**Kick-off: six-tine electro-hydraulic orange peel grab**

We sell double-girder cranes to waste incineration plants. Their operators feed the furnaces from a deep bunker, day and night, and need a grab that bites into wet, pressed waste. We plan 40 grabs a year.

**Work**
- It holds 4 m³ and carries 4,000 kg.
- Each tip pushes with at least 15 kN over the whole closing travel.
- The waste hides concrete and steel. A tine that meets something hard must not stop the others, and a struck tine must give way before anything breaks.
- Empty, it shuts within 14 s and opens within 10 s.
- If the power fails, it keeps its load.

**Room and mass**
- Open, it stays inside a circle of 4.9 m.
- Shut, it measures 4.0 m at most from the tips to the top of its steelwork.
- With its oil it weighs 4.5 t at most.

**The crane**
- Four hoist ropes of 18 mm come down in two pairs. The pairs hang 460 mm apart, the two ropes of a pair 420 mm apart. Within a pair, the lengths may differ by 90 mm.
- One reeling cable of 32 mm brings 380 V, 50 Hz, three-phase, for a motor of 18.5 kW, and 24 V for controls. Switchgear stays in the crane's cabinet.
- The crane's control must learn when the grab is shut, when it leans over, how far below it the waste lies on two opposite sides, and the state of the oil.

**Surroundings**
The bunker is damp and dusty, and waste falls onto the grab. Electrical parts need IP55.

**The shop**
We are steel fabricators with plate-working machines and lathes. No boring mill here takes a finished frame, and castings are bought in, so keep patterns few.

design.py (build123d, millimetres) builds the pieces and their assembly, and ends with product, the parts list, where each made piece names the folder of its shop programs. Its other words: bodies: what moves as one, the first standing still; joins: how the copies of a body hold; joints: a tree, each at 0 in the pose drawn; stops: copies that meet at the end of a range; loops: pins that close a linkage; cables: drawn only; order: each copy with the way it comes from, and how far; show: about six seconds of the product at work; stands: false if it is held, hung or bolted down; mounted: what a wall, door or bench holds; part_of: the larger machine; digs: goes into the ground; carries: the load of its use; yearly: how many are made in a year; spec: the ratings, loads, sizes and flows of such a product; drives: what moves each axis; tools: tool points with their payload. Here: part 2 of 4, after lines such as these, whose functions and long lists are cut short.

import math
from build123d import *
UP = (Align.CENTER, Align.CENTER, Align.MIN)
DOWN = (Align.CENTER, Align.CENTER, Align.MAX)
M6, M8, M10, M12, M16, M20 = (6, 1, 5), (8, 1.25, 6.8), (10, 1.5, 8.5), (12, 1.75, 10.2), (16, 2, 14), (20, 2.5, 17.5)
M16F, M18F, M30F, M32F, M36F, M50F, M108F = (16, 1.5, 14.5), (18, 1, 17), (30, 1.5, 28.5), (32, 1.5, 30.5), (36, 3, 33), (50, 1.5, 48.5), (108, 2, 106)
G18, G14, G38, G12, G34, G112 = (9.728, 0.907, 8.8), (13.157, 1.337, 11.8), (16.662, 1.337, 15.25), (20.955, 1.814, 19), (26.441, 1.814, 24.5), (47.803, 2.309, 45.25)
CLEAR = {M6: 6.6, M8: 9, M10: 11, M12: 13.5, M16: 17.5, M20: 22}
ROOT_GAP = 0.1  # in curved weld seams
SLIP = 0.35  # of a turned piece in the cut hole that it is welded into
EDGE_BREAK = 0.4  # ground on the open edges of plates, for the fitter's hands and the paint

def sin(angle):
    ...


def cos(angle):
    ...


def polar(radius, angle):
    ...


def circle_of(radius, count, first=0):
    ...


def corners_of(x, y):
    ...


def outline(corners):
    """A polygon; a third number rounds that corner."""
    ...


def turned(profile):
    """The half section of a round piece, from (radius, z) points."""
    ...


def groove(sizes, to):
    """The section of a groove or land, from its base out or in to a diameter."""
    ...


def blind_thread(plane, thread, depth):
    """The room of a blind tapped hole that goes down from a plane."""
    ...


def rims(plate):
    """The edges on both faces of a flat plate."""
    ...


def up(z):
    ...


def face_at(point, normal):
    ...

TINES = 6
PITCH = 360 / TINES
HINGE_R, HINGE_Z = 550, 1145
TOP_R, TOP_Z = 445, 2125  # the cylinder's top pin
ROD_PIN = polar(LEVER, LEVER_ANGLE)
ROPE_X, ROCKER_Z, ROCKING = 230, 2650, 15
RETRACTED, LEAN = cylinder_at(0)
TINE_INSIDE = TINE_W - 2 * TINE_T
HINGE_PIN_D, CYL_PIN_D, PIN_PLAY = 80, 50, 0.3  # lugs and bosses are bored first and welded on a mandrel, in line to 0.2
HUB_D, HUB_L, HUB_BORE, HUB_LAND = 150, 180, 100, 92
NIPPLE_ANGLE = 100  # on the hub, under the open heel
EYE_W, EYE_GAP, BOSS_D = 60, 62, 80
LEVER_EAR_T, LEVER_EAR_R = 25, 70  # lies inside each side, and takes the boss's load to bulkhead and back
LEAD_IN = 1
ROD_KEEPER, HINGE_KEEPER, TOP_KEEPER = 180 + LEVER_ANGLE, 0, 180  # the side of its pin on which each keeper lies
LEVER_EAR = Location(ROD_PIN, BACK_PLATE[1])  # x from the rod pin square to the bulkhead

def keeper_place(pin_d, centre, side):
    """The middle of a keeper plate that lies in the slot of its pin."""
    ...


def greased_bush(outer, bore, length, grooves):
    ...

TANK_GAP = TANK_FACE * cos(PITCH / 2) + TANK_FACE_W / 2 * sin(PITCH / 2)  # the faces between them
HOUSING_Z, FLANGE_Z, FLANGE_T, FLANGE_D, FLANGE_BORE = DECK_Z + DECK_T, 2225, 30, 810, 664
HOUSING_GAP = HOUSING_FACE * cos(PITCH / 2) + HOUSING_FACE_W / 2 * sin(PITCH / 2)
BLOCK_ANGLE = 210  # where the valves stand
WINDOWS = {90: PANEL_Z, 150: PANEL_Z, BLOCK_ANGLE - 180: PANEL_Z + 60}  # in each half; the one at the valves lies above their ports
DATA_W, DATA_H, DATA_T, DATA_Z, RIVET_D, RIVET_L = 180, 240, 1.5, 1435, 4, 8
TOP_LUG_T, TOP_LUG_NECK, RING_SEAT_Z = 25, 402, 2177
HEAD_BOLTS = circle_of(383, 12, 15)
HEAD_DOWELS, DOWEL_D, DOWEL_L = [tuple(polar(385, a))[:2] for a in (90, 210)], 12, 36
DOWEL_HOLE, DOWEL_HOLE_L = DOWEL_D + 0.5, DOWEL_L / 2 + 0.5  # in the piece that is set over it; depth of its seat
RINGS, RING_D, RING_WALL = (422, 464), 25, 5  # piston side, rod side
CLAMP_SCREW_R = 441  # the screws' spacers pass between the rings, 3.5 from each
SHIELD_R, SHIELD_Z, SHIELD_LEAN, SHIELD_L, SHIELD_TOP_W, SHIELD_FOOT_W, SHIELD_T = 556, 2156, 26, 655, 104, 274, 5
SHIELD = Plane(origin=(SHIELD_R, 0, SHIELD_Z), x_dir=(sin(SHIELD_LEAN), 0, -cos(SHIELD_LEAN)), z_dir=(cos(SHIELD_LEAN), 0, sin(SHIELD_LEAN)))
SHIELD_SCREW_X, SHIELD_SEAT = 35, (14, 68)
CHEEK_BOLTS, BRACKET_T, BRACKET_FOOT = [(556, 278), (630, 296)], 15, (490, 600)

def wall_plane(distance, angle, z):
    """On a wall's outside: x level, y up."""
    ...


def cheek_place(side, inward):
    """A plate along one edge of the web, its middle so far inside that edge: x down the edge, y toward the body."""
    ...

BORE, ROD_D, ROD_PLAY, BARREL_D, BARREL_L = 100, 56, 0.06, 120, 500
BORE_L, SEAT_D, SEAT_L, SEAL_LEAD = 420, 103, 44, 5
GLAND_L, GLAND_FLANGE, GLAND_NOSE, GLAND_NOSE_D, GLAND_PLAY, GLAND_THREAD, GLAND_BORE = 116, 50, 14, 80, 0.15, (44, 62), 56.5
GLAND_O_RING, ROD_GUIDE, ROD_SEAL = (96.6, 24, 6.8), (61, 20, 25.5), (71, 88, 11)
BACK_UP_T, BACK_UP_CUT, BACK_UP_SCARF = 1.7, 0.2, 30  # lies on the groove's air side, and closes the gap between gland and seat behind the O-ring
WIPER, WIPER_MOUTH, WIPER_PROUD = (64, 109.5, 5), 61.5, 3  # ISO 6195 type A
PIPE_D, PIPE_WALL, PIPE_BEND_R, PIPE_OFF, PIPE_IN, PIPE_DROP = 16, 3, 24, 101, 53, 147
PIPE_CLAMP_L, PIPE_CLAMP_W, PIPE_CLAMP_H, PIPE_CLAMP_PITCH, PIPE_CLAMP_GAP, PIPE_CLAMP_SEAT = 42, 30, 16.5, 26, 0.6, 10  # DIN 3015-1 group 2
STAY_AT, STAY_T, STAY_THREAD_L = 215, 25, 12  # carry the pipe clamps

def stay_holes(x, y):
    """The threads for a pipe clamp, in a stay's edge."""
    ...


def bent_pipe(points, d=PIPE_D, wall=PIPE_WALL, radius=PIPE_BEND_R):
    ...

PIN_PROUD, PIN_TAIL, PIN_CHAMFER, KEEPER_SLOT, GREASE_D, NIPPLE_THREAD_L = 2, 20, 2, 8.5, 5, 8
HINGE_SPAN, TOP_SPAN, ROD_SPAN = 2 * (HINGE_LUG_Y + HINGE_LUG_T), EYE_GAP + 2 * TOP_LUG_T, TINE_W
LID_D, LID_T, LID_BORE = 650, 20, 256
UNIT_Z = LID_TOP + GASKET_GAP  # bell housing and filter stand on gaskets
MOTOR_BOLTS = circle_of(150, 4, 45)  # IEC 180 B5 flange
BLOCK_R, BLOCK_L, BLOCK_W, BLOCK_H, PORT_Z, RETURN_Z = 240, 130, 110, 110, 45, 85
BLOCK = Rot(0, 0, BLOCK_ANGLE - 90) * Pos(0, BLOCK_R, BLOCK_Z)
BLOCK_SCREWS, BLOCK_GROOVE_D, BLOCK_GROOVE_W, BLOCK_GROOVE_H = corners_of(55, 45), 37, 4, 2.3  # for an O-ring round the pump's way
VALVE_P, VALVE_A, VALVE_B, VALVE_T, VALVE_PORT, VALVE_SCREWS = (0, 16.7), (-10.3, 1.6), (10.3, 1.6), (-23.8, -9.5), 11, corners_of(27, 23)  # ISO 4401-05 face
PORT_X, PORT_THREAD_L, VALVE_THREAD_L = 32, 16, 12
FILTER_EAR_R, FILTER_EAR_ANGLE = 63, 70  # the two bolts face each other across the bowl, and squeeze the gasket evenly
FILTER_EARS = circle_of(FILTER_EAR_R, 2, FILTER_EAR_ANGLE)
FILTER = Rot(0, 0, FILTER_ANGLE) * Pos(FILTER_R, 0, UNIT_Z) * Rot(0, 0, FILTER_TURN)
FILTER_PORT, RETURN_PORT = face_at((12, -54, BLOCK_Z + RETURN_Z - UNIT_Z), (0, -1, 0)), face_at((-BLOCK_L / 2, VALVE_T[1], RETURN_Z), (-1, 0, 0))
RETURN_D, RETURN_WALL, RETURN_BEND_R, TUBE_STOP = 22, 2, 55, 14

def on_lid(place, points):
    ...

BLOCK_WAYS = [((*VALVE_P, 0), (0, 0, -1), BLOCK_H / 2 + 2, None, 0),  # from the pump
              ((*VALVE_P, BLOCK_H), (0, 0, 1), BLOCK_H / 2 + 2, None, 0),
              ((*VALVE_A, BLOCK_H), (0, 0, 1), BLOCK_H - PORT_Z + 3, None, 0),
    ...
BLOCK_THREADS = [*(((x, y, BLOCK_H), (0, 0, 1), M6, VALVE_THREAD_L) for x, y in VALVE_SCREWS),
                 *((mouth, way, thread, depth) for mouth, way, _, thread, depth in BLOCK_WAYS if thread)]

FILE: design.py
def make_valve_block():
    with BuildPart() as block:
        Box(BLOCK_L, BLOCK_W, BLOCK_H, align=UP)
        with Locations(*BLOCK_SCREWS):
            Hole(CLEAR[M8] / 2)
        with BuildSketch(Pos(VALVE_P)):
            Circle((BLOCK_GROOVE_D + BLOCK_GROOVE_W) / 2)
            Circle((BLOCK_GROOVE_D - BLOCK_GROOVE_W) / 2, mode=Mode.SUBTRACT)
        extrude(amount=BLOCK_GROOVE_H, mode=Mode.SUBTRACT)
        for mouth, way, depth, _, _ in BLOCK_WAYS:
            with Locations(face_at(mouth, way)):
                Cylinder(VALVE_PORT / 2, depth, align=DOWN, mode=Mode.SUBTRACT)
        for mouth, way, thread, depth in BLOCK_THREADS:
            add(blind_thread(face_at(mouth, way), thread, depth), mode=Mode.SUBTRACT)
    return block.part


# The return pipe, seen from the block: from each fitting's tube stop to where their axes cross
RETURN_AXES = [Axis(port.origin + port.z_dir * TUBE_STOP, port.z_dir) for port in (RETURN_PORT, Plane(BLOCK.inverse() * FILTER * FILTER_PORT.location))]
RETURN_PIPE = [RETURN_AXES[0].position, RETURN_AXES[0].intersect(RETURN_AXES[1]), RETURN_AXES[1].position]


def make_return_pipe():
    return bent_pipe(RETURN_PIPE, RETURN_D, RETURN_WALL, RETURN_BEND_R)


# ---------------------------------------------------------------- ring pipes
RING_Z = RING_SEAT_Z + RING_D / 2
RING_ARC = 359.98  # the ends are butt welded
BRANCH_D, SADDLE_LIP, OUTLET_L, OUTLET_SOCKET, OUTLET_BORE = 24, 6, 29, 10, 9  # each branch sits on the ring with a saddle; lengths from the ring's middle
DROP_TOP = RING_Z - OUTLET_L + OUTLET_SOCKET
DROP_JOG, DROP_NECK, DROP_L = 62, 63, 176  # the pipe steps aside only below the top pin, which is drawn past it
DROP_PIPE = [Vector(0, 0, 0), Vector(0, 0, -DROP_NECK), Vector(DROP_JOG, 0, -DROP_NECK - DROP_JOG), Vector(DROP_JOG, 0, -DROP_L)]
DROP_FOOT, DROP_CLAMP_Z = Vector(426, 90), 2016  # beside each top lug
FEED_L, FEED_BORE, FEED_THREAD_L, FEED_AF, FEED_HEX = 70, 12, 16, 27, (20, 38)
CONE_MOUTH = {G38: 14, G34: 23}  # the 60 degree seats of ISO 8434-6
CLAMP_L, CLAMP_W, CLAMP_T, SPACER_D, SPACER_L, LINER_T = 110, 60, 4, 10, 28, 4  # the spacers leave the liner three quarters of its thickness


def ring_taps(line):
    """Where the six drop pipes and the feed nipple leave a ring."""
    radius, side, foot = RINGS[line], 1 - 2 * line, DROP_FOOT.length
    beside = math.degrees(math.atan2(DROP_FOOT.Y, DROP_FOOT.X) + math.acos((radius ** 2 + foot ** 2 - DROP_JOG ** 2) / (2 * radius * foot)))
    drops = circle_of(radius, TINES, PITCH / 2 + side * (PITCH / 2 - beside))
    return drops + [tuple(polar(radius, BLOCK_ANGLE + side * math.degrees(math.asin(PORT_X / radius))))[:2]]


def ring_holes(line):
    return list(zip(ring_taps(line), [OUTLET_BORE] * TINES + [FEED_BORE]))


def ring_pipe(line):
    with BuildPart() as pipe:
        with BuildSketch(Plane.XZ):
            with Locations((RINGS[line], 0)):
                Circle(RING_D / 2)
                Circle(RING_D / 2 - RING_WALL, mode=Mode.SUBTRACT)
        revolve(axis=Axis.Z, revolution_arc=RING_ARC)
        for at, d in ring_holes(line):
            with Locations(at):
                Cylinder(d / 2, RING_D, align=DOWN, mode=Mode.SUBTRACT)
    return pipe.part


def make_closing_ring():
    return ring_pipe(0)


def make_opening_ring():
    return ring_pipe(1)


def make_drop_pipe():
    return bent_pipe(DROP_PIPE)


def make_lug_stay():
    root, front, near, far = EYE_GAP / 2 + TOP_LUG_T, DROP_FOOT.X - PIPE_CLAMP_H, DROP_FOOT.Y - PIPE_CLAMP_L / 2, DROP_FOOT.Y + PIPE_CLAMP_L / 2
    with BuildPart() as stay:
        extrude(outline([(front - 40, root), (front - 18, root), (front, near), (front, far), (front - 18, far - 2.5), (front - 40, near)]), amount=STAY_T / 2, both=True)
        for plane in stay_holes(DROP_FOOT.X, DROP_FOOT.Y):
            add(blind_thread(plane, M6, STAY_THREAD_L), mode=Mode.SUBTRACT)
    return stay.part


def cone_seat(thread, bore):
    """From the mouth of a hose nipple's seat down to its bore: (radius, depth)."""
    return [(CONE_MOUTH[thread] / 2, 0), (bore / 2, (CONE_MOUTH[thread] - bore) / 2 * cos(30) / sin(30))]


FEED_NOSE = [(G34[0] / 2 - 1.2, 0), (G34[0] / 2, 1.2), (G34[0] / 2, FEED_HEX[0])]
FEED_RELIEF = (G34[0] - 3, FEED_THREAD_L, FEED_HEX[0] - FEED_THREAD_L)
FEED_TOP, SADDLE_R = FEED_L - SADDLE_LIP, RING_D / 2 + ROOT_GAP


def hexagon(across):
    with BuildSketch() as flats:
        RegularPolygon(across / 2, 6, major_radius=False)
    return flats.sketch


def make_feed_nipple():
    with BuildPart() as nipple:
        revolve(turned([*FEED_NOSE, (BRANCH_D / 2, FEED_HEX[0]), (BRANCH_D / 2, FEED_TOP), (0, FEED_TOP), (0, 0)]), Axis.Z)
        extrude(Pos(0, 0, FEED_HEX[0]) * hexagon(FEED_AF), amount=FEED_HEX[1] - FEED_HEX[0])
        revolve(turned([(0, 0), *cone_seat(G34, FEED_BORE), (FEED_BORE / 2, FEED_L), (0, FEED_L)]), Axis.Z, mode=Mode.SUBTRACT)
        revolve(groove(FEED_RELIEF, G34[0] + 1), Axis.Z, mode=Mode.SUBTRACT)
        with Locations(face_at((0, 0, FEED_L), (1, 0, 0))):
            Cylinder(SADDLE_R, 2 * BRANCH_D, mode=Mode.SUBTRACT)
    return nipple.part


def clamp_plate(thickness, hole):
    with BuildPart() as plate:
        with BuildSketch():
            RectangleRounded(CLAMP_W, CLAMP_L, 12)
        extrude(amount=thickness)
        with GridLocations(0, EYE_GAP + TOP_LUG_T, 1, 2):
            Hole(hole / 2)
    return plate.part


def make_ring_clamp():
    return clamp_plate(CLAMP_T, CLEAR[M6])


def make_clamp_liner():
    return clamp_plate(LINER_T, SPACER_D + 0.5)


# ---------------------------------------------------------------- head
SKIRT_T, SKIRT_KNEE, SKIRT_R, SKIRT_DROP, SKIRT_BORE = 4, 410, 549, 94, 680
SKIRT_SLOPE = math.degrees(math.atan2(SKIRT_DROP, SKIRT_R - SKIRT_KNEE))
SKIRT_RIM = [tuple(Vector(SKIRT_R, SKIRT_DROP) - polar(back, SKIRT_SLOPE) + polar(across, SKIRT_SLOPE - 90))[:2]
             for back, across in ((EDGE_BREAK, 0), (0, EDGE_BREAK), (0, SKIRT_T - EDGE_BREAK), (EDGE_BREAK, SKIRT_T))]
SKIRT_Z = FLANGE_Z + FLANGE_T
HEAD_Z, HEAD_FLANGE_D, HEAD_FLANGE_T, HEAD_FLANGE_BORE = SKIRT_Z + SKIRT_T, 820, 25, 660
COLLAR_Z, COLLAR_D, COLLAR_T, COLLAR_H = HEAD_Z + HEAD_FLANGE_T, 700, 12, 96
SLOTS, SLOT_FIRST, SLOT_ANGLE, SLOT_Z, SLOT_H, SLOT_R = 4, 65, 42, 53, 34, 8
PLATE_Z, PLATE_D, PLATE_T = COLLAR_Z + COLLAR_H, 720, 30
PLATE_TOP = PLATE_Z + PLATE_T
POST_W, POST_T, POST_R, PAD_T = 160, 50, 60, 25
ROCKER_T, ROCKER_GAP, ROCKER_BELLY, ROCKER_FLAT, ROCKER_L, ROCKER_TOP = 25, 52, 58, 200, 580, 120
ROPE_PIN_Y, ROPE_PIN_Z, ROPE_PIN_D, POST_BORE = 210, 70, 50, 60
PAD_FLAT = 100  # beyond it the pad's top slopes, and the rocker lies flat on it at the end of its range
PAD_H, PAD_EDGE = (round(ROCKER_Z - PLATE_TOP - (ROCKER_BELLY + w / 2 * sin(ROCKING)) / cos(ROCKING) - ROOT_GAP, 1) for w in (PAD_FLAT, POST_W))
ROCKER_TIE_W, ROCKER_TIE_T = 30, 20
ROCKER_W = ROCKER_GAP + 2 * ROCKER_T
PIN_HEAD_D, PIN_HEAD_T, PIN_THREAD_L, PIN_RELIEF = 66, 8, 46, (31.5, ROCKER_W, 5)
PIN_FLAT, PIN_STOP_L, PIN_STOP_PLAY = 26, 480, 0.5  # one bar lies against the flats of a rocker's three pins
SPLIT_HOLE_D, SPLIT_HOLE_Z = 6.3, ROCKER_W + 38.5
DRUM_Y, DRUM_Z, DRUM_R, DRUM_T, DRUM_GAP, DRUM_FOOT, DRUM_EYE, CORE_D, CORE_WALL = -120, 2640, 190, 10, 100, 140, 48, 245, 6
DRUM_BOLTS, DRUM_LUG_W, DRUM_LUG_H, DRUM_LUG_T = [(0, 32), (0, 128)], 110, 152, 40  # above the head plate
BAR_W, BAR_T, BAR_ANGLE, BAR_R, BAR_THREAD_L = 30, 20, 160, 174, 18  # unbolted to lay the cable on the drum
BAR_AT = Vector(0, DRUM_Z - PLATE_TOP) + polar(BAR_R, BAR_ANGLE)
ARM_ANGLES, ARM_W, ARM_WALL, ARM_CORNER, ARM_FROM, ARM_RISE, ARM_SLOPE, ARM_L = (330, 150), 50, 3, 5, 375, 20, 12, 1300
FOOT_L, FOOT_W, FOOT_T, FOOT_AT, FOOT_FORK = 170, 110, 15, 350, 95  # the arm's root lies in its fork
FOOT_BOLTS = [(x, y) for x in (-68, -26) for y in (-38, 38)]
CUP_BACK, CUP_D, CUP_H, CUP_TOP, CUP_WALL, LEAD_HOLE = 90, 90, 70, 14, 5, 20
BOX_Y, BOX_L, BOX_W, BOX_H, BOX_WALL, BOX_LID = 190, 300, 160, 82, 4, 5
BOX_FEET = corners_of(165, 50)
CABLE_SLOT_AT, CABLE_SLOT_L, CABLE_SLOT_W = (-10, 232), 220, 56
EARTH_AT = (265, 186)
PLATE_THREADS = [(M12, [p for a in ARM_ANGLES for p in on_lid(Rot(0, 0, a) * Pos(FOOT_AT, 0), FOOT_BOLTS)]), (M8, on_lid(Pos(0, BOX_Y), BOX_FEET) + [EARTH_AT])]


def make_skirt():
    """Lies on its top face, as it is spun."""
    knee = Vector(SKIRT_KNEE, 0) + polar(SKIRT_T / cos(SKIRT_SLOPE / 2), SKIRT_SLOPE / 2 - 90)
    with BuildPart() as skirt:
        revolve(turned([(SKIRT_BORE / 2, 0), (SKIRT_KNEE, 0), *SKIRT_RIM, (knee.X, knee.Y, SKIRT_T), (SKIRT_BORE / 2, -SKIRT_T)]), Axis.Z)
        for d, points in ((CLEAR[M16], HEAD_BOLTS), (CLEAR[M12], HEAD_DOWELS)):
            with Locations(*[(x, -y) for x, y in points]):
                Hole(d / 2)
    return skirt.part


def make_head_flange():
    with BuildPart() as flange:
        Cylinder(HEAD_FLANGE_D / 2, HEAD_FLANGE_T, align=UP)
        chamfer(rims(flange), EDGE_BREAK)
        Hole(HEAD_FLANGE_BORE / 2)
        for d, points in ((CLEAR[M16], HEAD_BOLTS), (DOWEL_HOLE, HEAD_DOWELS)):
            with Locations(*points):
                Hole(d / 2)
    return flange.part


def make_collar():
    middle = (COLLAR_D - COLLAR_T) / 2
    between = SLOT_ANGLE - 2 * math.degrees(SLOT_R / middle)
    with BuildPart() as collar:
        Cylinder(COLLAR_D / 2, COLLAR_H, align=UP)
        Hole(COLLAR_D / 2 - COLLAR_T)
        for k in range(SLOTS):
            first = SLOT_FIRST + k * 360 / SLOTS - between / 2
            with BuildSketch(Plane(origin=(0, 0, SLOT_Z), x_dir=polar(1, first), z_dir=polar(1, first - 90))):
                with Locations((middle, 0)):
                    Rectangle(3 * COLLAR_T, SLOT_H)
            revolve(axis=Axis.Z, revolution_arc=between, mode=Mode.SUBTRACT)
            with BuildSketch(*[wall_plane(middle, angle, SLOT_Z) for angle in (first, first + between)]):
                SlotOverall(SLOT_H, 2 * SLOT_R, rotation=90)
            extrude(amount=COLLAR_T, both=True, mode=Mode.SUBTRACT)
    return collar.part


def make_head_plate():
    with BuildPart() as plate:
        with BuildSketch():
            Circle(PLATE_D / 2)
            with Locations(CABLE_SLOT_AT):
                SlotOverall(CABLE_SLOT_L, CABLE_SLOT_W, mode=Mode.SUBTRACT)
        extrude(amount=PLATE_T)
        chamfer(rims(plate), EDGE_BREAK)
        for thread, points in PLATE_THREADS:
            with Locations(*points):
                Hole(thread[0] / 2)
    return plate.part


def make_post():
    foot = PLATE_TOP - ROCKER_Z
    with BuildPart() as post:
        with BuildSketch():
            with BuildLine():
                crown = CenterArc((0, 0), POST_R, 16, 148)
                Polyline(crown @ 1, (-POST_W / 2, foot + PAD_EDGE), (-POST_W / 2, foot), (POST_W / 2, foot), (POST_W / 2, foot + PAD_EDGE), crown @ 0)
            make_face()
        extrude(amount=POST_T)
        Hole(POST_BORE / 2)
        chamfer(post.edges().filter_by(lambda e: e.is_closed), LEAD_IN)
    return post.part


def make_post_bush():
    return greased_bush(POST_BORE, ROPE_PIN_D, POST_T, 1)


def make_post_pad():
    half = [(POST_W / 2, 0), (POST_W / 2, PAD_EDGE), (PAD_FLAT / 2, PAD_H)]
    with BuildPart() as pad:
        extrude(outline(half + [(-x, y) for x, y in half[::-1]]), amount=PAD_T)
    return pad.part


ROCKER_HOLES = [(0, 0), (-ROPE_PIN_Y, ROPE_PIN_Z), (ROPE_PIN_Y, ROPE_PIN_Z)]


def make_rocker_plate():
    half = [(ROCKER_FLAT / 2, -ROCKER_BELLY, 60), (ROCKER_L / 2, 25, 40), (ROCKER_L / 2, ROCKER_TOP)]
    with BuildPart() as plate:
        extrude(outline(half + [(-c[0], *c[1:]) for c in half[::-1]]), amount=ROCKER_T)
        chamfer(rims(plate), EDGE_BREAK)
        with Locations(*ROCKER_HOLES):
            Hole(ROPE_PIN_D / 2)
        chamfer(plate.edges().filter_by(lambda e: e.is_closed), LEAD_IN)
    return plate.part


def make_rocker_tie():
    with BuildPart() as tie:
        Box(ROCKER_TIE_T, ROCKER_TIE_W, ROCKER_GAP)
    return tie.part


def make_pin_stop():
    with BuildPart() as stop:
        Box(PIN_STOP_L, ROPE_PIN_Z - 2 * (PIN_FLAT + PIN_STOP_PLAY), PIN_HEAD_T, align=UP)
    return stop.part


ROPE_PIN_R = (ROPE_PIN_D - PIN_PLAY) / 2
ROPE_GREASE_L = PIN_HEAD_T + (ROCKER_W + GREASE_D) / 2 + 0.5
ROPE_PIN_OUTSIDE = [(PIN_HEAD_D / 2 - LEAD_IN, -PIN_HEAD_T), (PIN_HEAD_D / 2, LEAD_IN - PIN_HEAD_T), (PIN_HEAD_D / 2, 0), (ROPE_PIN_R, 0), (ROPE_PIN_R, ROCKER_W - 3), (ROPE_PIN_R - 1.5, ROCKER_W),
                    (M36F[0] / 2, ROCKER_W), (M36F[0] / 2, ROCKER_W + PIN_THREAD_L - 2.5), (M36F[0] / 2 - 2.5, ROCKER_W + PIN_THREAD_L)]


def make_rope_pin():
    with BuildPart() as pin:
        revolve(turned([(0, -PIN_HEAD_T), *ROPE_PIN_OUTSIDE, (0, ROCKER_W + PIN_THREAD_L)]), Axis.Z)
        revolve(groove(PIN_RELIEF, M36F[0] + 1), Axis.Z, mode=Mode.SUBTRACT)
        with Locations((PIN_FLAT, 0)):
            Box(PIN_HEAD_D, PIN_HEAD_D, PIN_HEAD_T, align=(Align.MIN, Align.CENTER, Align.MAX), mode=Mode.SUBTRACT)
        with Locations((0, 0, -PIN_HEAD_T)):
            Cylinder(G18[0] / 2, NIPPLE_THREAD_L, align=UP, mode=Mode.SUBTRACT)
            Cylinder(G18[2] / 2, ROPE_GREASE_L, align=UP, mode=Mode.SUBTRACT)
        with Locations(face_at((0, 0, ROCKER_W / 2), (-1, 0, 0))):  # the grease leaves on the unloaded side
            Cylinder(GREASE_D / 2, ROPE_PIN_D, align=UP, mode=Mode.SUBTRACT)
        with Locations(face_at((0, 0, SPLIT_HOLE_Z), (1, 0, 0))):
            Cylinder(SPLIT_HOLE_D / 2, ROPE_PIN_D, mode=Mode.SUBTRACT)
    return pin.part


def make_drum_cheek():
    with BuildPart() as cheek:
        with BuildSketch():
            with Locations((0, DRUM_Z - PLATE_TOP)):
                Circle(DRUM_R)
            Rectangle(DRUM_FOOT, DRUM_R / 2, align=(Align.CENTER, Align.MIN))
        extrude(amount=DRUM_T)
        chamfer(rims(cheek), EDGE_BREAK)
        with Locations((0, DRUM_Z - PLATE_TOP)):
            Hole(DRUM_EYE / 2)
        with Locations(*DRUM_BOLTS):
            Hole(M10[0] / 2)
        with Locations(BAR_AT):
            Hole(CLEAR[M8] / 2)
    return cheek.part


def make_drum_core():
    with BuildPart() as core:
        Cylinder(CORE_D / 2, DRUM_GAP)
        Hole(CORE_D / 2 - CORE_WALL)
    return core.part


BAR_ENDS = [face_at((0, 0, side * DRUM_GAP / 2), (0, 0, side)) for side in (1, -1)]


def make_cable_bar():
    with BuildPart() as bar:
        Box(BAR_T, BAR_W, DRUM_GAP)
        for end in BAR_ENDS:
            add(blind_thread(end, M8, BAR_THREAD_L), mode=Mode.SUBTRACT)
    return bar.part


def make_drum_lug():
    with BuildPart() as lug:
        extrude(outline([(-DRUM_LUG_W / 2, 0), (DRUM_LUG_W / 2, 0), (DRUM_LUG_W / 4, DRUM_LUG_H, 25), (-DRUM_LUG_W / 4, DRUM_LUG_H, 25)]), amount=DRUM_LUG_T)
        with Locations(*DRUM_BOLTS):
            Hole(CLEAR[M10] / 2)
    return lug.part


CUP = Pos(ARM_L - CUP_BACK, -ARM_W / 2) * Rot(-90, 0, 0)  # the cup's top, z up into the arm


def make_arm():
    with BuildPart() as arm:
        with BuildSketch(Plane.YZ):
            RectangleRounded(ARM_W, ARM_W, ARM_CORNER)
            RectangleRounded(ARM_W - 2 * ARM_WALL, ARM_W - 2 * ARM_WALL, ARM_CORNER - ARM_WALL, mode=Mode.SUBTRACT)
        extrude(amount=ARM_L)
        with Locations(CUP):
            Cylinder(LEAD_HOLE / 2, 4 * ARM_WALL, mode=Mode.SUBTRACT)
    return arm.part


def make_arm_foot():
    with BuildPart() as foot:
        with BuildSketch():
            RectangleRounded(FOOT_L, FOOT_W, 8)
            with Locations((FOOT_L / 2, 0)):
                RectangleRounded(2 * FOOT_FORK, ARM_W + SLIP, 8, mode=Mode.SUBTRACT)
        extrude(amount=FOOT_T)
        with Locations(*FOOT_BOLTS):
            Hole(CLEAR[M12] / 2)
    return foot.part


def make_arm_cap():
    with BuildPart() as cap:
        with BuildSketch():
            RectangleRounded(ARM_W - ARM_WALL, ARM_W - ARM_WALL, ARM_CORNER - 1)
        extrude(amount=CLAMP_T)
    return cap.part


def make_lead_cap():
    with BuildPart() as cap:
        add(make_arm_cap())
        Hole(M16F[0] / 2)  # for the lead's gland
    return cap.part


CUP_OUTSIDE = [(CUP_D / 2 - LEAD_IN, -CUP_H), (CUP_D / 2, LEAD_IN - CUP_H), (CUP_D / 2, -2), (CUP_D / 2 - 2, 0)]


def make_sensor_cup():
    inside = CUP_D / 2 - CUP_WALL
    with BuildPart() as cup:
        revolve(turned(CUP_OUTSIDE + [(M30F[0] / 2, 0), (M30F[0] / 2, -CUP_TOP), (inside, -CUP_TOP), (inside, LEAD_IN - CUP_H), (inside + LEAD_IN, -CUP_H)]), Axis.Z)
    return cup.part


# ---------------------------------------------------------------- bought: fasteners
HEX_HEADS = {M6: (10, 4), M8: (13, 5.3), M10: (16, 6.4), M12: (18, 7.5), M16: (24, 10)}  # ISO 4017: across flats, height
BOLTS = {"Keeper bolt": (M12, 20), "Cheek bolt": (M12, 20), "Shield bolt": (M10, 20), "Clamp bolt": (M6, 40), "Lid bolt": (M12, 35), "Head bolt": (M16, 55), "Motor bolt": (M16, 55),
         "Pump bolt": (M12, 35), "Filter bolt": (M8, 25), "Panel bolt": (M8, 12), "Drum bolt": (M10, 50), "Arm bolt": (M12, 35), "Box bolt": (M8, 25), "Box lid bolt": (M6, 16),
         "Rail bolt": (M6, 10), "Earth bolt": (M8, 12), "Bar bolt": (M8, 25)}
PISTON_SCREW_L, VALVE_SCREW_L, BLOCK_BOLT_L, CLAMP_SCREW_L = 70, 190, 120, 35
NUT_AF, NUT_H, NUT_BODY, NUT_CROWN, NUT_SLOT, NUT_WASHER_T = 55, 38, 29, 50, 7, 5  # DIN 935
SPLIT_PIN_D, SPLIT_PIN_L, SPLIT_PIN_EYE, SPLIT_PIN_OPEN = 5.8, 63, (11.5, 12.6), 60  # ISO 1234
SPLIT_PIN_SHANK = NUT_CROWN - 3.5  # eye and legs lie against the corners of the crown's slots
EYE_BOLT_L, EYE_BOLT_COLLAR, EYE_BOLT_RING, EYE_BOLT_WIRE, EYE_BOLT_H = 20.5, 30, 54, 12, 53  # DIN 580


def hex_bolt(thread, length):
    across, high = HEX_HEADS[thread]
    with BuildPart() as bolt:
        extrude(hexagon(across), amount=high)
        Cylinder(thread[0] / 2, length, align=DOWN)
    return bolt.part


def cap_screw(thread, length, head, key):
    with BuildPart() as screw:
        Cylinder(head / 2, thread[0], align=UP)
        extrude(Pos(0, 0, thread[0]) * hexagon(key), amount=-0.55 * thread[0], mode=Mode.SUBTRACT)
        Cylinder(thread[0] / 2, length, align=DOWN)
    return screw.part


def ring(inner, outer, height):
    with BuildPart() as part:
        Cylinder(outer / 2, height, align=UP)
        Hole(inner / 2)
    return part.part


def o_ring(bore, cord):
    with BuildPart() as seal:
        Torus((bore + cord) / 2, cord / 2)
    return seal.part


def screw_in(thread, length, across, high, body=(), bore=0):
    """A part with a threaded stud below z = 0, a hexagon above it, and a round body of (diameter, height) steps."""
    with BuildPart() as part:
        Cylinder(thread[0] / 2, length, align=DOWN)
        extrude(hexagon(across), amount=high)
        for d, step in body:
            with Locations((0, 0, high)):
                Cylinder(d / 2, step, align=UP)
            high += step
        if bore:
            Hole(bore / 2)
    return part.part


def make_dowel():
    with BuildPart() as dowel:
        Cylinder(DOWEL_D / 2, DOWEL_L, align=UP)
        chamfer(dowel.edges().filter_by(GeomType.CIRCLE), LEAD_IN)
    return dowel.part


def make_drive_rivet():
    with BuildPart() as rivet:
        Cylinder(RIVET_D, RIVET_D / 2, align=UP)
        fillet(rivet.edges().sort_by(Axis.Z)[-1], RIVET_D / 2 - 0.2)
        Cylinder(RIVET_D / 2, RIVET_L, align=DOWN)
    return rivet.part


def make_rope_nut():
    with BuildPart() as nut:
        extrude(hexagon(NUT_AF), amount=NUT_BODY)
        Cylinder(NUT_CROWN / 2, NUT_H, align=UP)
        Hole(M36F[0] / 2)
        with BuildSketch(Plane.XY.offset(NUT_BODY)):
            with PolarLocations(NUT_CROWN / 2, 6):
                Rectangle(NUT_CROWN / 2, NUT_SLOT)
        extrude(amount=NUT_H, mode=Mode.SUBTRACT)
    return nut.part


def make_split_pin():
    """The eye's foot lies at z = 0; the legs are bent apart behind the nut's crown."""
    wide, high = SPLIT_PIN_EYE
    gap, turn = SPLIT_PIN_D / 100, math.radians(SPLIT_PIN_OPEN)
    inside, centre = (wide - SPLIT_PIN_D) / 2 + gap, high - wide / 2
    neck = (centre ** 2 + gap ** 2 - inside ** 2) / (2 * (inside - gap))
    x, z = (neck + gap) * inside / (neck + inside), neck * centre / (neck + inside)
    with BuildPart() as pin:
        for side in (1, -1):
            with BuildSketch() as wire:
                Circle(SPLIT_PIN_D / 2)
                with Locations((side * (gap - SPLIT_PIN_D), 0)):
                    Rectangle(2 * SPLIT_PIN_D, 2 * SPLIT_PIN_D, mode=Mode.SUBTRACT)
            with BuildLine(Plane.XZ) as leg:
                shank = Line((side * gap, 0), (side * gap, -SPLIT_PIN_SHANK))
                bend = TangentArc(shank @ 1, (side * (gap + SPLIT_PIN_D * (1 - math.cos(turn))), -SPLIT_PIN_SHANK - SPLIT_PIN_D * math.sin(turn)), tangent=(0, -1))
                Line(bend @ 1, bend @ 1 + bend % 1 * (SPLIT_PIN_L - SPLIT_PIN_SHANK - SPLIT_PIN_D * turn))
            sweep(wire.sketch, path=leg.line)
        with BuildLine(Plane.XZ) as eye:
            foot = TangentArc((-gap, 0), (-x, z), tangent=(0, 1))
            crown = TangentArc((-x, z), (x, z), tangent=foot % 1)
            TangentArc((x, z), (gap, 0), tangent=crown % 1)
        sweep(wire.sketch, path=eye.line)
    return pin.part


def make_eye_bolt():
    with BuildPart() as bolt:
        Cylinder(M12[0] / 2, EYE_BOLT_L, align=DOWN)
        revolve(turned([(0, 0), (EYE_BOLT_COLLAR / 2, 0), (EYE_BOLT_COLLAR / 2, 4.5), (3.5, 10), (0, 10)]), Axis.Z)
        with Locations(Location((0, 0, EYE_BOLT_H - EYE_BOLT_RING / 2 + 1), (90, 0, 0))):
            Torus((EYE_BOLT_RING - EYE_BOLT_WIRE) / 2, EYE_BOLT_WIRE / 2 - 0.1)
    return bolt.part


def make_pipe_clamp():
    """One half; the pipe lies along y."""
    with BuildPart() as half:
        with Locations((0, 0, PIPE_CLAMP_H)):
            Box(PIPE_CLAMP_L, PIPE_CLAMP_W, PIPE_CLAMP_H - PIPE_CLAMP_GAP / 2, align=DOWN)
            with GridLocations(PIPE_CLAMP_PITCH, 0, 2, 1):
                CounterBoreHole(CLEAR[M6] / 2, 5.5, PIPE_CLAMP_H - PIPE_CLAMP_SEAT)
        Cylinder(PIPE_D / 2, 2 * PIPE_CLAMP_W, rotation=(90, 0, 0), mode=Mode.SUBTRACT)
    return half.part


def make_drain_plug():
    with BuildPart() as plug:
        Cylinder(M30F[0] / 2, 16, align=DOWN)
        Cylinder(18, 4, align=UP)
        extrude(Pos(0, 0, 4) * hexagon(17), amount=-9, mode=Mode.SUBTRACT)
    return plug.part


# ---------------------------------------------------------------- bought: seals, drawn into what they press on
SEAL_PLAY, SEAL_SQUEEZE, SEALING_RING_T, GUIDE_SLIT = 0.5, 1.2, 2, 4


def guide_ring(inner, outer, height):
    with BuildPart() as guide:
        add(ring(inner, outer, height))
        Box(outer, GUIDE_SLIT, 2 * height, align=(Align.MIN, Align.CENTER, Align.CENTER), mode=Mode.SUBTRACT)
    return guide.part


def make_back_up_ring():
    """Cut aslant, so that it springs into its groove and its ends overlap."""
    with BuildPart() as back_up:
        add(ring(GLAND_O_RING[0], SEAT_D - ROD_PLAY, BACK_UP_T))
        with Locations(Location((SEAT_D / 2, 0, BACK_UP_T / 2), (BACK_UP_SCARF, 0, 0))):
            Box(SEAT_D / 4, SEAT_D / 4, BACK_UP_CUT, mode=Mode.SUBTRACT)
    return back_up.part


def u_cup(inner, outer, height):
    r, w = inner / 2, (outer - inner) / 2
    with BuildPart() as seal:
        revolve(turned([(r + w / 2, 0.45 * height), (r + 0.3 * w, 0), (r + 0.1 * w, 0), (r, 0.2 * height), (r + 0.05 * w, height), (r + 0.95 * w, height), (r + w, 0.2 * height), (r + 0.9 * w, 0), (r + 0.7 * w, 0)]), Axis.Z)
    return seal.part


def make_wiper():
    """Its heel lies in the groove, and its lip stands out of the gland."""
    rod, (outer, _, heel), reach = ROD_D / 2, WIPER, GLAND_L - WIPER[1] + WIPER_PROUD
    with BuildPart() as wiper:
        revolve(turned([(rod + 0.5, 0), (outer / 2, 0), (outer / 2, heel - SEAL_PLAY), (WIPER_MOUTH / 2 - 0.2, heel - SEAL_PLAY), (rod + 0.6, reach), (rod - SEAL_SQUEEZE / 2, reach), (rod + 0.5, heel)]), Axis.Z)
    return wiper.part


# ---------------------------------------------------------------- bought: hose ends and pipe fittings
HOSE_D, MAIN_HOSE_D, HOSE_END_L, MAIN_END_L, NUT_THREAD_L, ELBOW_REACH, ELBOW_RISE = 19, 28, 66, 74, 11, 95, 90

HOSE_BOW = 45  # off the straight line; slack for a main hose to shorten under pressure
WELD_TAIL, WELD_HEX, WELD_NIPPLE_L, WELD_NIPPLE_BORE = 8, 10, 31, 9
FITTING_HEX, FITTING_NUT = 12, (17, 37)  # ISO 8434-1, 22 L


def swivel_end(thread, across, hose, length, bore):
    """The nut's rim lies at z = 0, and draws the cone into the nipple's seat; the hose leaves at the far end."""
    floor, (tip, depth) = NUT_THREAD_L + 1, cone_seat(thread, bore + 2)[1]
    with BuildPart() as end:
        extrude(hexagon(across), amount=length / 3)
        revolve(turned([(0, length / 3), (hose / 2 - 2, length / 3), (hose / 2 - 2, length / 3 + 5), (hose / 2 + 3, length / 3 + 6), (hose / 2 + 3, length), (0, length)]), Axis.Z)
        Cylinder(thread[0] / 2, floor, align=UP, mode=Mode.SUBTRACT)
        revolve(turned([(0, NUT_THREAD_L - depth), (tip, NUT_THREAD_L - depth), (CONE_MOUTH[thread] / 2, NUT_THREAD_L), (CONE_MOUTH[thread] / 2, floor), (0, floor)]), Axis.Z)
        Hole(bore / 2)
    return end.part


def make_weld_nipple():
    """Butt welded to its pipe at z = 0."""
    with BuildPart() as nipple:
        Cylinder(PIPE_D / 2, WELD_TAIL, align=UP)
        extrude(up(WELD_TAIL) * hexagon(22), amount=WELD_HEX)
        with Locations((0, 0, WELD_NIPPLE_L)):
            Cylinder(G38[0] / 2, WELD_NIPPLE_L - WELD_TAIL - WELD_HEX, align=DOWN)
        revolve(turned([(0, WELD_NIPPLE_L), *((r, WELD_NIPPLE_L - depth) for r, depth in cone_seat(G38, WELD_NIPPLE_BORE)), (WELD_NIPPLE_BORE / 2, 0), (0, 0)]), Axis.Z, mode=Mode.SUBTRACT)
    return nipple.part


def make_weld_outlet():
    """Under a ring that runs along x."""
    with BuildPart() as outlet:
        with Locations((0, 0, -OUTLET_L)):
            Cylinder(BRANCH_D / 2, OUTLET_L - SADDLE_LIP, align=UP)
            Cylinder((PIPE_D + SLIP) / 2, OUTLET_SOCKET, align=UP, mode=Mode.SUBTRACT)
        Hole(OUTLET_BORE / 2, OUTLET_L)
        Cylinder(SADDLE_R, 2 * BRANCH_D, rotation=(0, 90, 0), mode=Mode.SUBTRACT)
    return outlet.part


def make_pipe_fitting():
    with BuildPart() as fitting:
        add(screw_in(G34, 14, 32, FITTING_HEX, [(M30F[0], FITTING_NUT[0] - FITTING_HEX)]))
        extrude(up(FITTING_NUT[0]) * hexagon(36), amount=FITTING_NUT[1] - FITTING_NUT[0])
        with Locations((0, 0, TUBE_STOP)):
            Cylinder(RETURN_D / 2, FITTING_NUT[1], align=UP, mode=Mode.SUBTRACT)
        Hole(RETURN_D / 2 - RETURN_WALL)
    return fitting.part


def make_hose_elbow():
    bend = 36
    with BuildPart() as elbow:
        with BuildLine(Plane.XZ) as path:
            FilletPolyline((0, 0), (0, ELBOW_REACH), (ELBOW_RISE, ELBOW_REACH), radius=bend)
        with BuildSketch():
            Circle(11)
        sweep(path=path.line)
        Cylinder(G34[0] / 2, 14, align=DOWN)
        extrude(hexagon(32), amount=14)
        with Locations(face_at((ELBOW_RISE, 0, ELBOW_REACH), (1, 0, 0))):
            Cylinder(MAIN_HOSE_D / 2 + 3, 46, align=DOWN)
        with BuildLine(Plane.XZ) as way:
            FilletPolyline((0, -14), (0, ELBOW_REACH), (ELBOW_RISE, ELBOW_REACH), radius=bend)
        with BuildSketch(Plane.XY.offset(-14)):
            Circle(7.5)
        sweep(path=way.line, mode=Mode.SUBTRACT)
    return elbow.part


# ---------------------------------------------------------------- bought: motor (IEC 180M B5), bell housing, coupling and pump
MOTOR_FLANGE_D, MOTOR_FLANGE_T, MOTOR_SPIGOT, MOTOR_NECK, MOTOR_D, MOTOR_L, COWL_L, MOTOR_BOX, MOTOR_BOX_R = 350, 15, 250, 92, 355, 580, 140, 160, 275
MOTOR_SHAFT, PUMP_SHAFT = (48, 110, 14, 3.5), (32, 68, 10, 3)  # diameter, length, key's width and stand-out
MOTOR_BOX_Z = 210
BELL_L, BELL_FLANGE_T, BELL_FOOT_D, BELL_FOOT_T = 204, 20, 200, 22
MOTOR_Z = UNIT_Z + BELL_FLANGE_T
PUMP_Z = MOTOR_Z - BELL_L
PUMP_SPIGOT, PUMP_BOLTS, PUMP_FLANGE_T, PUMP_NECK, PUMP_W, PUMP_L, PUMP_PORT_Z = 125, circle_of(80, 4, 45), 16, 75, 170, 270, -215  # ISO 3019-2 flange
PUMP_TURN = 45  # from the valve block, which gives the pump's hose a bend
BELL_THREADS = circle_of(80, 4, 45 + BLOCK_ANGLE + PUMP_TURN)
COUPLING_D, COUPLING_HUB, COUPLING_GAP, JAWS, JAW_ANGLE, JAW_BORE = 95, 50, 26, 4, 30, 50
HUB_PRESS, CHECK_L = 0.04, 50


def keyed(shaft):
    d, _, key, proud = shaft
    with BuildSketch() as section:
        Circle(d / 2)
        Rectangle(d / 2 + proud, key, align=(Align.MIN, Align.CENTER))
    return section.sketch


def make_motor_housing():
    with BuildPart() as housing:
        Cylinder(MOTOR_FLANGE_D / 2, MOTOR_FLANGE_T, align=UP)
        with Locations(*MOTOR_BOLTS):
            Hole(9.5)
        Cylinder(MOTOR_SPIGOT / 2 - 0.02, 5, align=DOWN)
        Cylinder(MOTOR_SPIGOT / 2 - 15, MOTOR_NECK, align=UP)
        with BuildSketch(Plane.XY.offset(MOTOR_NECK)):
            Circle(MOTOR_D * 0.43)
            with PolarLocations(MOTOR_D * 0.45, 28):
                Rectangle(MOTOR_D * 0.1, 6)
        extrude(amount=MOTOR_L - COWL_L - MOTOR_NECK)
        with Locations((0, MOTOR_BOX_R, MOTOR_BOX_Z)):
            Box(MOTOR_BOX, MOTOR_BOX_R - MOTOR_D * 0.35, MOTOR_BOX, align=(Align.CENTER, Align.MAX, Align.CENTER))
        with Locations((MOTOR_GLAND_AT[0], MOTOR_GLAND_AT[1], MOTOR_BOX_Z + MOTOR_BOX / 2)):
            Cylinder(M32F[0] / 2, 60, align=DOWN, mode=Mode.SUBTRACT)
        Hole(MOTOR_SHAFT[0] / 2 + 0.05)
    return housing.part


def make_motor_cowl():
    with BuildPart() as cowl:
        Cylinder(MOTOR_D / 2, COWL_L, align=UP)
        fillet(cowl.edges().sort_by(Axis.Z)[-1], 8)
        Cylinder(MOTOR_D / 2 - 6, COWL_L - 3, align=UP, mode=Mode.SUBTRACT)
        with BuildSketch(Plane.XY.offset(COWL_L)):
            with PolarLocations(MOTOR_D / 4, 18):
                SlotOverall(MOTOR_D / 4, 9)
        extrude(amount=-3, mode=Mode.SUBTRACT)
    return cowl.part


def make_motor_shaft():
    fan = MOTOR_L - COWL_L / 2
    with BuildPart() as shaft:
        extrude(Pos(0, 0, -MOTOR_SHAFT[1]) * keyed(MOTOR_SHAFT), amount=MOTOR_SHAFT[1] - 10)
        with Locations((0, 0, -10)):
            Cylinder(MOTOR_SHAFT[0] / 2, fan + 10, align=UP)
        with Locations((0, 0, fan)):
            Cylinder(36, 56)
            with PolarLocations(MOTOR_D * 0.23, 7):
                Box(MOTOR_D * 0.3, 4, 56)
    return shaft.part


def make_bell_housing():
    top, foot = MOTOR_SPIGOT / 2, BELL_FOOT_D / 2
    with BuildPart() as bell:
        revolve(turned([(top, 0), (MOTOR_FLANGE_D / 2, 0), (MOTOR_FLANGE_D / 2, -BELL_FLANGE_T), (LID_BORE / 2 - 0.5, -BELL_FLANGE_T), (LID_BORE / 2 - 0.5, -BELL_FLANGE_T - LID_T), (foot, BELL_FOOT_T - BELL_L),
                        (foot, -BELL_L), (PUMP_SPIGOT / 2, -BELL_L), (PUMP_SPIGOT / 2, BELL_FOOT_T - BELL_L), (foot - 9, BELL_FOOT_T - BELL_L), (top - 7, -BELL_FLANGE_T - LID_T), (top - 7, -7), (top, -7)]), Axis.Z)
        for d, points in ((CLEAR[M16], MOTOR_BOLTS), (M12[0], BELL_THREADS)):
            with Locations(*points):
                Hole(d / 2)
    return bell.part


def jaws(first):
    with BuildSketch() as sectors:
        with PolarLocations(0, JAWS, first):
            Polygon((0, 0), tuple(polar(COUPLING_D, -JAW_ANGLE / 2))[:2], tuple(polar(COUPLING_D, JAW_ANGLE / 2))[:2], align=None)
        Circle(COUPLING_D / 2, mode=Mode.INTERSECT)
        Circle(JAW_BORE / 2 + 6, mode=Mode.SUBTRACT)
    return sectors.sketch


def coupling_hub(shaft, first):
    """The jaws stand on z = 0, the hub lies below."""
    with BuildPart() as hub:
        Cylinder(COUPLING_D / 2, COUPLING_HUB, align=DOWN)
        extrude(keyed((shaft[0] - HUB_PRESS, *shaft[1:3], shaft[3] + 0.3)), amount=-COUPLING_HUB, mode=Mode.SUBTRACT)
        extrude(jaws(first), amount=COUPLING_GAP - 3)
    return hub.part


def make_coupling_spider():
    with BuildPart() as spider:
        with BuildSketch():
            Circle(COUPLING_D / 2)
            Circle(JAW_BORE / 2, mode=Mode.SUBTRACT)
            add([jaws(0), jaws(180 / JAWS)], mode=Mode.SUBTRACT)
        extrude(amount=COUPLING_GAP)
    return spider.part


def make_pump_body():
    with BuildPart() as pump:
        Cylinder(PUMP_SPIGOT / 2 - 0.02, 9, align=UP)
        Cylinder(BELL_FOOT_D / 2, PUMP_FLANGE_T, align=DOWN)
        with Locations(*PUMP_BOLTS):
            Hole(7)
        Cylinder(PUMP_SPIGOT / 2, PUMP_NECK, align=DOWN)
        with BuildSketch(Plane.XY.offset(-PUMP_NECK)):
            RectangleRounded(PUMP_W, PUMP_W - 30, 60)
        extrude(amount=PUMP_NECK - PUMP_L + 110)
        with BuildSketch(Plane.XY.offset(110 - PUMP_L)):  # port plate
            RectangleRounded(PUMP_W, PUMP_W - 30, 35)
        extrude(amount=-110)
        with Locations(face_at((0, (PUMP_W - 30) / 2, -130), (0, 1, 0))):  # power regulator
            Box(60, 60, 70)
        for side, thread in ((1, G34), (-1, G112)):
            with Locations(face_at((side * PUMP_W / 2, 0, PUMP_PORT_Z), (side, 0, 0))):
                Cylinder(thread[0] / 2, 40, align=DOWN, mode=Mode.SUBTRACT)
        Cylinder(PUMP_SHAFT[0] / 2 + 0.05, 2 * PUMP_SHAFT[1] + 0.1, mode=Mode.SUBTRACT)
    return pump.part


def make_pump_shaft():
    with BuildPart() as shaft:
        Cylinder(PUMP_SHAFT[0] / 2, 2 * PUMP_SHAFT[1])
        extrude(Pos(0, 0, PUMP_SHAFT[1]) * keyed(PUMP_SHAFT), amount=-COUPLING_HUB)
    return shaft.part


def make_check_valve():
    with BuildPart() as valve:
        Cylinder(G34[0] / 2, 14, align=DOWN)
        extrude(hexagon(41), amount=CHECK_L)
        with Locations((0, 0, CHECK_L)):
            Hole(G34[0] / 2, PORT_THREAD_L)
        Hole(8)
    return valve.part


# ---------------------------------------------------------------- bought: valves, filter and electrics
STACK_H, STACK_L, STACK_W, SPOOL_BODY, SPOOL_SEAT, COIL_D, COIL_L, COIL_X = 50, 150, 70, (100, 84), 30, 62, 88, 95
FILTER_D, FILTER_H, FILTER_EAR_T, BOWL_D, BOWL_L = 96, 125, 12, 76, 300
SWITCH_STEPS, PLUG_D, PLUG_L, PLUG_OVER, DIN_PLUG, PLUG_BLADE = [(22, 34), (12, 11)], 18, 44, 9, 30, (12, 8, 10)
GLANDS = {M16F: (20, 22, 8), M32F: (36, 32, 21)}  # across flats, height, cable
MOTOR_GLAND_AT, SMALL_GLANDS_AT = (55, CABLE_SLOT_AT[1]), [(x, CABLE_SLOT_AT[1]) for x in (-90, -58, -26, 6)]
BOX_PORT_Z, SOCKET_X, ARM_GLAND_X, BOX_POSTS, RAIL = 42, -34, 115, corners_of(141, 71), (170, 44, 48)
BOX_PORTS = [(face_at((SOCKET_X, -BOX_W / 2, BOX_PORT_Z), (0, -1, 0)), M50F), (face_at((MOTOR_GLAND_AT[0], MOTOR_GLAND_AT[1] - BOX_Y, 0), (0, 0, -1)), M32F),
             *((face_at((x, y - BOX_Y, 0), (0, 0, -1)), M16F) for x, y in SMALL_GLANDS_AT),
             (face_at((ARM_GLAND_X, -BOX_W / 2, BOX_PORT_Z), (0, -1, 0)), M16F), (face_at((-BOX_L / 2, -25, BOX_PORT_Z), (-1, 0, 0)), M16F),
             (face_at((BOX_L / 2, EARTH_AT[1] - BOX_Y, BOX_PORT_Z), (1, 0, 0)), M16F)]
TILT_PORT, TILT_BOSS = face_at((BOX_L / 2 - 30, 35, 18), (0, 0, 1)), 32
RAIL_Y, RAIL_Z, RAIL_L, RAIL_W, RAIL_T, RAIL_THREAD_L = -18, 14, 212, 35, 1.5, 11
RAIL_SCREWS = [(x, RAIL_Y) for x in (-96, 96)]
LUG_T, LUG_L = 1.5, 28
SENSOR_L = 52
SOCKET_THREAD, SOCKET_HEX, SOCKET_L, SUPPLY_PLUG_D, SUPPLY_PLUG_L, SUPPLY_PLUG_OVER = (48, 1.5), 10, 34, 58, 68, 16


def sandwich_valve(*adjusters):
    with BuildPart() as valve:
        Box(STACK_L, STACK_W, STACK_H, align=UP)
        with Locations(VALVE_P, VALVE_A, VALVE_B, VALVE_T):
            Hole(VALVE_PORT / 2)
        with Locations(*VALVE_SCREWS):
            Hole(CLEAR[M6] / 2)
        for side in (1, -1):
            end = face_at((side * STACK_L / 2, 0, STACK_H / 2), (side, 0, 0))
            extrude(end * hexagon(32), amount=8)
            if side in adjusters:
                with Locations(end):
                    Cylinder(12, 55, align=UP)
    return valve.part


def make_directional_valve():
    length, high = SPOOL_BODY
    with BuildPart() as valve:
        Box(length, STACK_W, high, align=UP)
        for side in (1, -1):
            with Locations(face_at((side * length / 2, 0, high / 2), (side, 0, 0))):
                Cylinder(COIL_D / 2, COIL_L, align=UP)
            with Locations((side * COIL_X, 0, high / 2)):  # the coil's socket, with its flat earth blade as the key
                Box(DIN_PLUG - 2, DIN_PLUG - 2, high / 2, align=UP)
                Box(*PLUG_BLADE[:2], high / 2 + PLUG_BLADE[2], align=UP)
        with Locations(*[(x, y, high) for x, y in VALVE_SCREWS]):
            CounterBoreHole(CLEAR[M6] / 2, 5.5, high - SPOOL_SEAT)
        with Locations(VALVE_P, VALVE_A, VALVE_B, VALVE_T):
            Cylinder(VALVE_PORT / 2, 24, align=UP, mode=Mode.SUBTRACT)
    return valve.part


def make_coil_plug():
    with BuildPart() as plug:
        Box(DIN_PLUG, DIN_PLUG, DIN_PLUG, align=UP)
        Cylinder(9, DIN_PLUG + 18, align=UP)
        Box(PLUG_BLADE[0] - 0.06, PLUG_BLADE[1] - 0.06, PLUG_BLADE[2], align=UP, mode=Mode.SUBTRACT)
    return plug.part


def make_sensor_plug():
    with BuildPart() as plug:
        Cylinder(PLUG_D / 2, PLUG_L, align=UP)
        Cylinder(M12[0] / 2, PLUG_OVER, align=UP, mode=Mode.SUBTRACT)
    return plug.part


def filter_foot():
    with BuildSketch() as foot:
        Circle(FILTER_D / 2)
        SlotCenterToCenter(2 * FILTER_EAR_R, 24, rotation=FILTER_EAR_ANGLE)
        with Locations(*FILTER_EARS):
            Circle(CLEAR[M8] / 2, mode=Mode.SUBTRACT)
    return foot.sketch


def make_return_filter():
    with BuildPart() as unit:
        Cylinder(BOWL_D / 2, BOWL_L, align=DOWN)
        Cylinder(FILTER_D / 2, FILTER_H, align=UP)
        extrude(filter_foot(), amount=FILTER_EAR_T)
        extrude(Pos(0, 0, FILTER_H) * hexagon(36), amount=14)
        with Locations(FILTER_PORT):
            Cylinder(19, 30, align=DOWN)
            Cylinder(G34[0] / 2, 24, align=DOWN, mode=Mode.SUBTRACT)
        with Locations((0, 0, FILTER_H - 20)):
            Cylinder(BOWL_D / 2 - 4, BOWL_L + FILTER_H, align=DOWN, mode=Mode.SUBTRACT)
    return unit.part


def make_level_switch():
    with BuildPart() as switch:
        add(screw_in(G12, 14, 27, 10, SWITCH_STEPS))
        Cylinder(4, 290, align=DOWN)
        with Locations((0, 0, -240)):
            Cylinder(9, 30)  # float
    return switch.part


def make_sight_glass():
    with BuildPart() as glass:
        add(screw_in(G34, 11, 32, 8))
        with Locations((0, 0, 8)):
            Hole(10, 2)
    return glass.part


def cable_gland(thread):
    across, high, cable = GLANDS[thread]
    return screw_in(thread, 8, across, high / 2, [(across - 1, high / 2)], cable + 0.2)


def make_supply_plug():
    with BuildPart() as plug:
        Cylinder(SUPPLY_PLUG_D / 2, 2 * SUPPLY_PLUG_OVER, align=UP)  # coupling ring
        Cylinder(SOCKET_THREAD[0] / 2, SUPPLY_PLUG_L, align=UP)  # back shell with its cable clamp
        Cylinder(SOCKET_THREAD[0] / 2, SUPPLY_PLUG_OVER, align=UP, mode=Mode.SUBTRACT)
    return plug.part


def make_terminal_box():
    with BuildPart() as box:
        with BuildSketch():
            RectangleRounded(BOX_L, BOX_W, 8)
        extrude(amount=BOX_H)
        with BuildSketch(Plane.XY.offset(BOX_WALL)):
            RectangleRounded(BOX_L - 2 * BOX_WALL, BOX_W - 2 * BOX_WALL, 4)
            with Locations(*BOX_POSTS):
                Rectangle(16, 16, mode=Mode.SUBTRACT)
        extrude(amount=BOX_H, mode=Mode.SUBTRACT)
        with BuildSketch():
            with Locations(*BOX_FEET):
                Rectangle(32, 28)
                Circle(CLEAR[M8] / 2, mode=Mode.SUBTRACT)
        extrude(amount=BOX_WALL)
        with Locations(TILT_PORT):
            Cylinder(TILT_BOSS / 2, 16, align=DOWN)
            Cylinder(M18F[0] / 2, 14, align=DOWN, mode=Mode.SUBTRACT)
        with Locations(*[(x, y, RAIL_Z) for x, y in RAIL_SCREWS]):
            Cylinder(8, RAIL_Z, align=DOWN)
            Cylinder(M6[0] / 2, RAIL_THREAD_L, align=DOWN, mode=Mode.SUBTRACT)
        with Locations(*[(x, y, BOX_H) for x, y in BOX_POSTS]):
            Hole(M6[0] / 2, 16)
        for plane, thread in BOX_PORTS:
            with Locations(plane):
                Cylinder(thread[0] / 2, BOX_WALL, align=DOWN, mode=Mode.SUBTRACT)
    return box.part


def make_terminal_row():
    length, wide, high = RAIL
    with BuildPart() as row:
        Box(RAIL_L, RAIL_W, RAIL_T, align=UP)
        with Locations(*[(x, 0) for x, _ in RAIL_SCREWS]):
            Hole(CLEAR[M6] / 2)
        Box(length, wide, high, align=UP)
        with Locations((0, 0, high)):
            with GridLocations(10, wide / 2, 16, 2):
                Hole(2.5, 8)
    return row.part


def make_earth_lug():
    with BuildPart() as lug:
        with BuildSketch():
            Circle(8)
            Rectangle(LUG_L, 8, align=(Align.MAX, Align.CENTER))
            Circle(4.2, mode=Mode.SUBTRACT)
        extrude(amount=LUG_T)
        with Locations(face_at((-LUG_L, 0, 4.5), (1, 0, 0))):
            Cylinder(3.8, 10, align=UP)
    return lug.part


def make_box_lid():
    with BuildPart() as lid:
        with BuildSketch():
            RectangleRounded(BOX_L, BOX_W, 8)
        extrude(amount=BOX_LID)
        with Locations(*BOX_POSTS):
            Hole(CLEAR[M6] / 2)
    return lid.part


def make_level_sensor():
    with BuildPart() as sensor:
        Cylinder(M30F[0] / 2, SENSOR_L, align=DOWN)
        Cylinder(6, 10, align=UP)
        extrude(Pos(0, 0, -CUP_TOP) * hexagon(36), amount=-6)
    return sensor.part


# ---------------------------------------------------------------- bought: rope ends; y up from the pin, z across
ROPE_D, THIMBLE_R, THIMBLE_W, ROPE_APEX, ROPE_DEAD, ROPE_LIVE = 18, 35, 50, 105, 1000, 1150
ROPE_OFF, ROPE_LOOP = ROPE_D / 2 + 0.2, THIMBLE_R + ROPE_D / 2
CLIPS, CLIP_FIRST, CLIP_PITCH, CLIP_WIRE, SADDLE_W, SADDLE_T = 4, 135, 170, 10, 52, 16


def make_rope_end():
    with BuildPart() as rope:
        with BuildLine() as path:
            loop = CenterArc((0, 0), ROPE_LOOP, 155, 230)
            for side, (start, top) in zip((-1, 1), ((loop @ 0, ROPE_DEAD), (loop @ 1, ROPE_LIVE))):
                meet = start.Y + (abs(start.X) - ROPE_OFF) / math.tan(math.radians(25))
                FilletPolyline(start, (side * ROPE_OFF, meet), (side * ROPE_OFF, top), radius=ROPE_APEX)
        with BuildSketch(face_at((ROPE_OFF, ROPE_LIVE, 0), (0, 1, 0))):
            Circle(ROPE_D / 2)
        sweep(path=path.line)
    return rope.part


def make_thimble():
    def drop(radius):
        return outline([(0, radius / sin(25), 4), (-radius * 1.57, -radius, radius - 0.01), (radius * 1.57, -radius, radius - 0.01)])
    with BuildPart() as thimble:
        extrude(drop(ROPE_LOOP), amount=ROPE_D / 2 + 6, both=True)
        extrude(drop(ROPE_LOOP + 1), amount=ROPE_D / 2 + 0.2, both=True, mode=Mode.SUBTRACT)
        extrude(drop(THIMBLE_R - 0.05), amount=THIMBLE_W / 2, both=True)
        Hole(ROPE_PIN_D / 2 + 0.2)
    return thimble.part


def make_rope_clip():
    """The U-bolt bears on the dead end, the saddle on the live one."""
    leg, seat = (ROPE_D + CLIP_WIRE) / 2, ROPE_OFF + ROPE_D / 2
    with BuildPart() as clip:
        with BuildLine(Plane.XZ) as bow:
            Line((seat + SADDLE_T + 10, leg), (-ROPE_OFF, leg))
            ThreePointArc((-ROPE_OFF, leg), (-ROPE_OFF - leg, 0), (-ROPE_OFF, -leg))
            Line((-ROPE_OFF, -leg), (seat + SADDLE_T + 10, -leg))
        with BuildSketch(face_at((seat + SADDLE_T + 10, 0, leg), (1, 0, 0))):
            Circle(CLIP_WIRE / 2 - 0.02)
        sweep(path=bow.line)
        with BuildSketch(Plane.YZ.offset(ROPE_OFF + 3)):
            SlotOverall(SADDLE_W, 26, rotation=90)
        extrude(amount=SADDLE_T)
        with Locations(face_at((ROPE_OFF, 0, 0), (0, 1, 0))):
            Cylinder(ROPE_D / 2 + 0.01, SADDLE_W, mode=Mode.SUBTRACT)
        for side in (1, -1):
            extrude(face_at((ROPE_OFF + 3 + SADDLE_T, 0, side * leg), (1, 0, 0)) * hexagon(16), amount=8)
    return clip.part


# ---------------------------------------------------------------- places
FLIP = Rot(180, 0, 0)
STAND = Rot(90, 0, 0)  # a plate's x and y into a tine's upright plane; its z then points to the station's -y
STATIONS = [Rot(0, 0, k * PITCH) for k in range(TINES)]
GAPS = [Rot(0, 0, (k + 0.5) * PITCH) for k in range(TINES)]
HINGES = [s * Pos(HINGE_R, 0, HINGE_Z) * STAND for s in STATIONS]
TOPS = [s * Pos(TOP_R, 0, TOP_Z) * STAND for s in STATIONS]
CYLINDERS = [s * Pos(TOP_R, 0, TOP_Z) * Rot(0, 180 - LEAN, 0) for s in STATIONS]
EYES = [c * place for c in CYLINDERS for place in (STAND, up(RETRACTED) * Rot(-90, 0, 0))]
# Each pin's centre, diameter, span and keeper's side, in the order hinge, top, rod
PINS = [[(h, HINGE_PIN_D, HINGE_SPAN, HINGE_KEEPER), (t, CYL_PIN_D, TOP_SPAN, TOP_KEEPER), (h * Pos(ROD_PIN), CYL_PIN_D, ROD_SPAN, ROD_KEEPER)] for h, t in zip(HINGES, TOPS)]
PIN_PLACES = [[at * Rot(0, 0, side) * up(-span / 2 - PIN_PROUD) for at, _, span, side in pins] for pins in PINS]
KEEPERS = [at * up(span / 2) * keeper_place(d, (0, 0), side) for pins in PINS for at, d, span, side in pins]
LEVER_EARS = [h * LEVER_EAR * Rot(turn, 0, 0) * up(TINE_INSIDE / 2 - LEVER_EAR_T) for h in HINGES for turn in (0, 180)]
HUBS = [h * Rot(0, 0, NIPPLE_ANGLE) * up(-HUB_L / 2) for h in HINGES]
NIPPLES = [at for hub, pins in zip(HUBS, PIN_PLACES) for at in (hub * face_at((HUB_D / 2, 0, HUB_L / 2), (1, 0, 0)).location, pins[1] * FLIP, pins[2] * FLIP)]
SHIELD_BOLTS = [s * SHIELD.location * Pos(SHIELD_SCREW_X, side * (EYE_GAP + TOP_LUG_T) / 2, SHIELD_T) for s in STATIONS for side in (1, -1)]
CHEEK_BOLT_PLACES = [s * cheek_place(side, 0) * Pos(x, y) * Rot(90 - 90 * side, 0, 0) for s in STATIONS for side in (1, -1) for x, y in CHEEK_BOLTS]
CLAMPS = [s * Pos(CLAMP_SCREW_R, 0, RING_SEAT_Z + SPACER_L) for s in STATIONS]
PANELS = [wall_plane(HOUSING_GAP, angle + half, z).location for angle, z in WINDOWS.items() for half in (180, 0)]
DATA = wall_plane(TANK_GAP, 270, DATA_Z).location
DROP_SIDES = [STATIONS[(k + 1 - r) % TINES] * up(DROP_CLAMP_Z) * Rot(180 - 180 * r, 0, 0) for r in (0, 1) for k in range(TINES)]  # each ring comes down at one side of every gap
TAPS = [Vector(*at, DROP_TOP) for r in (0, 1) for at in ring_taps(r)[:TINES]]
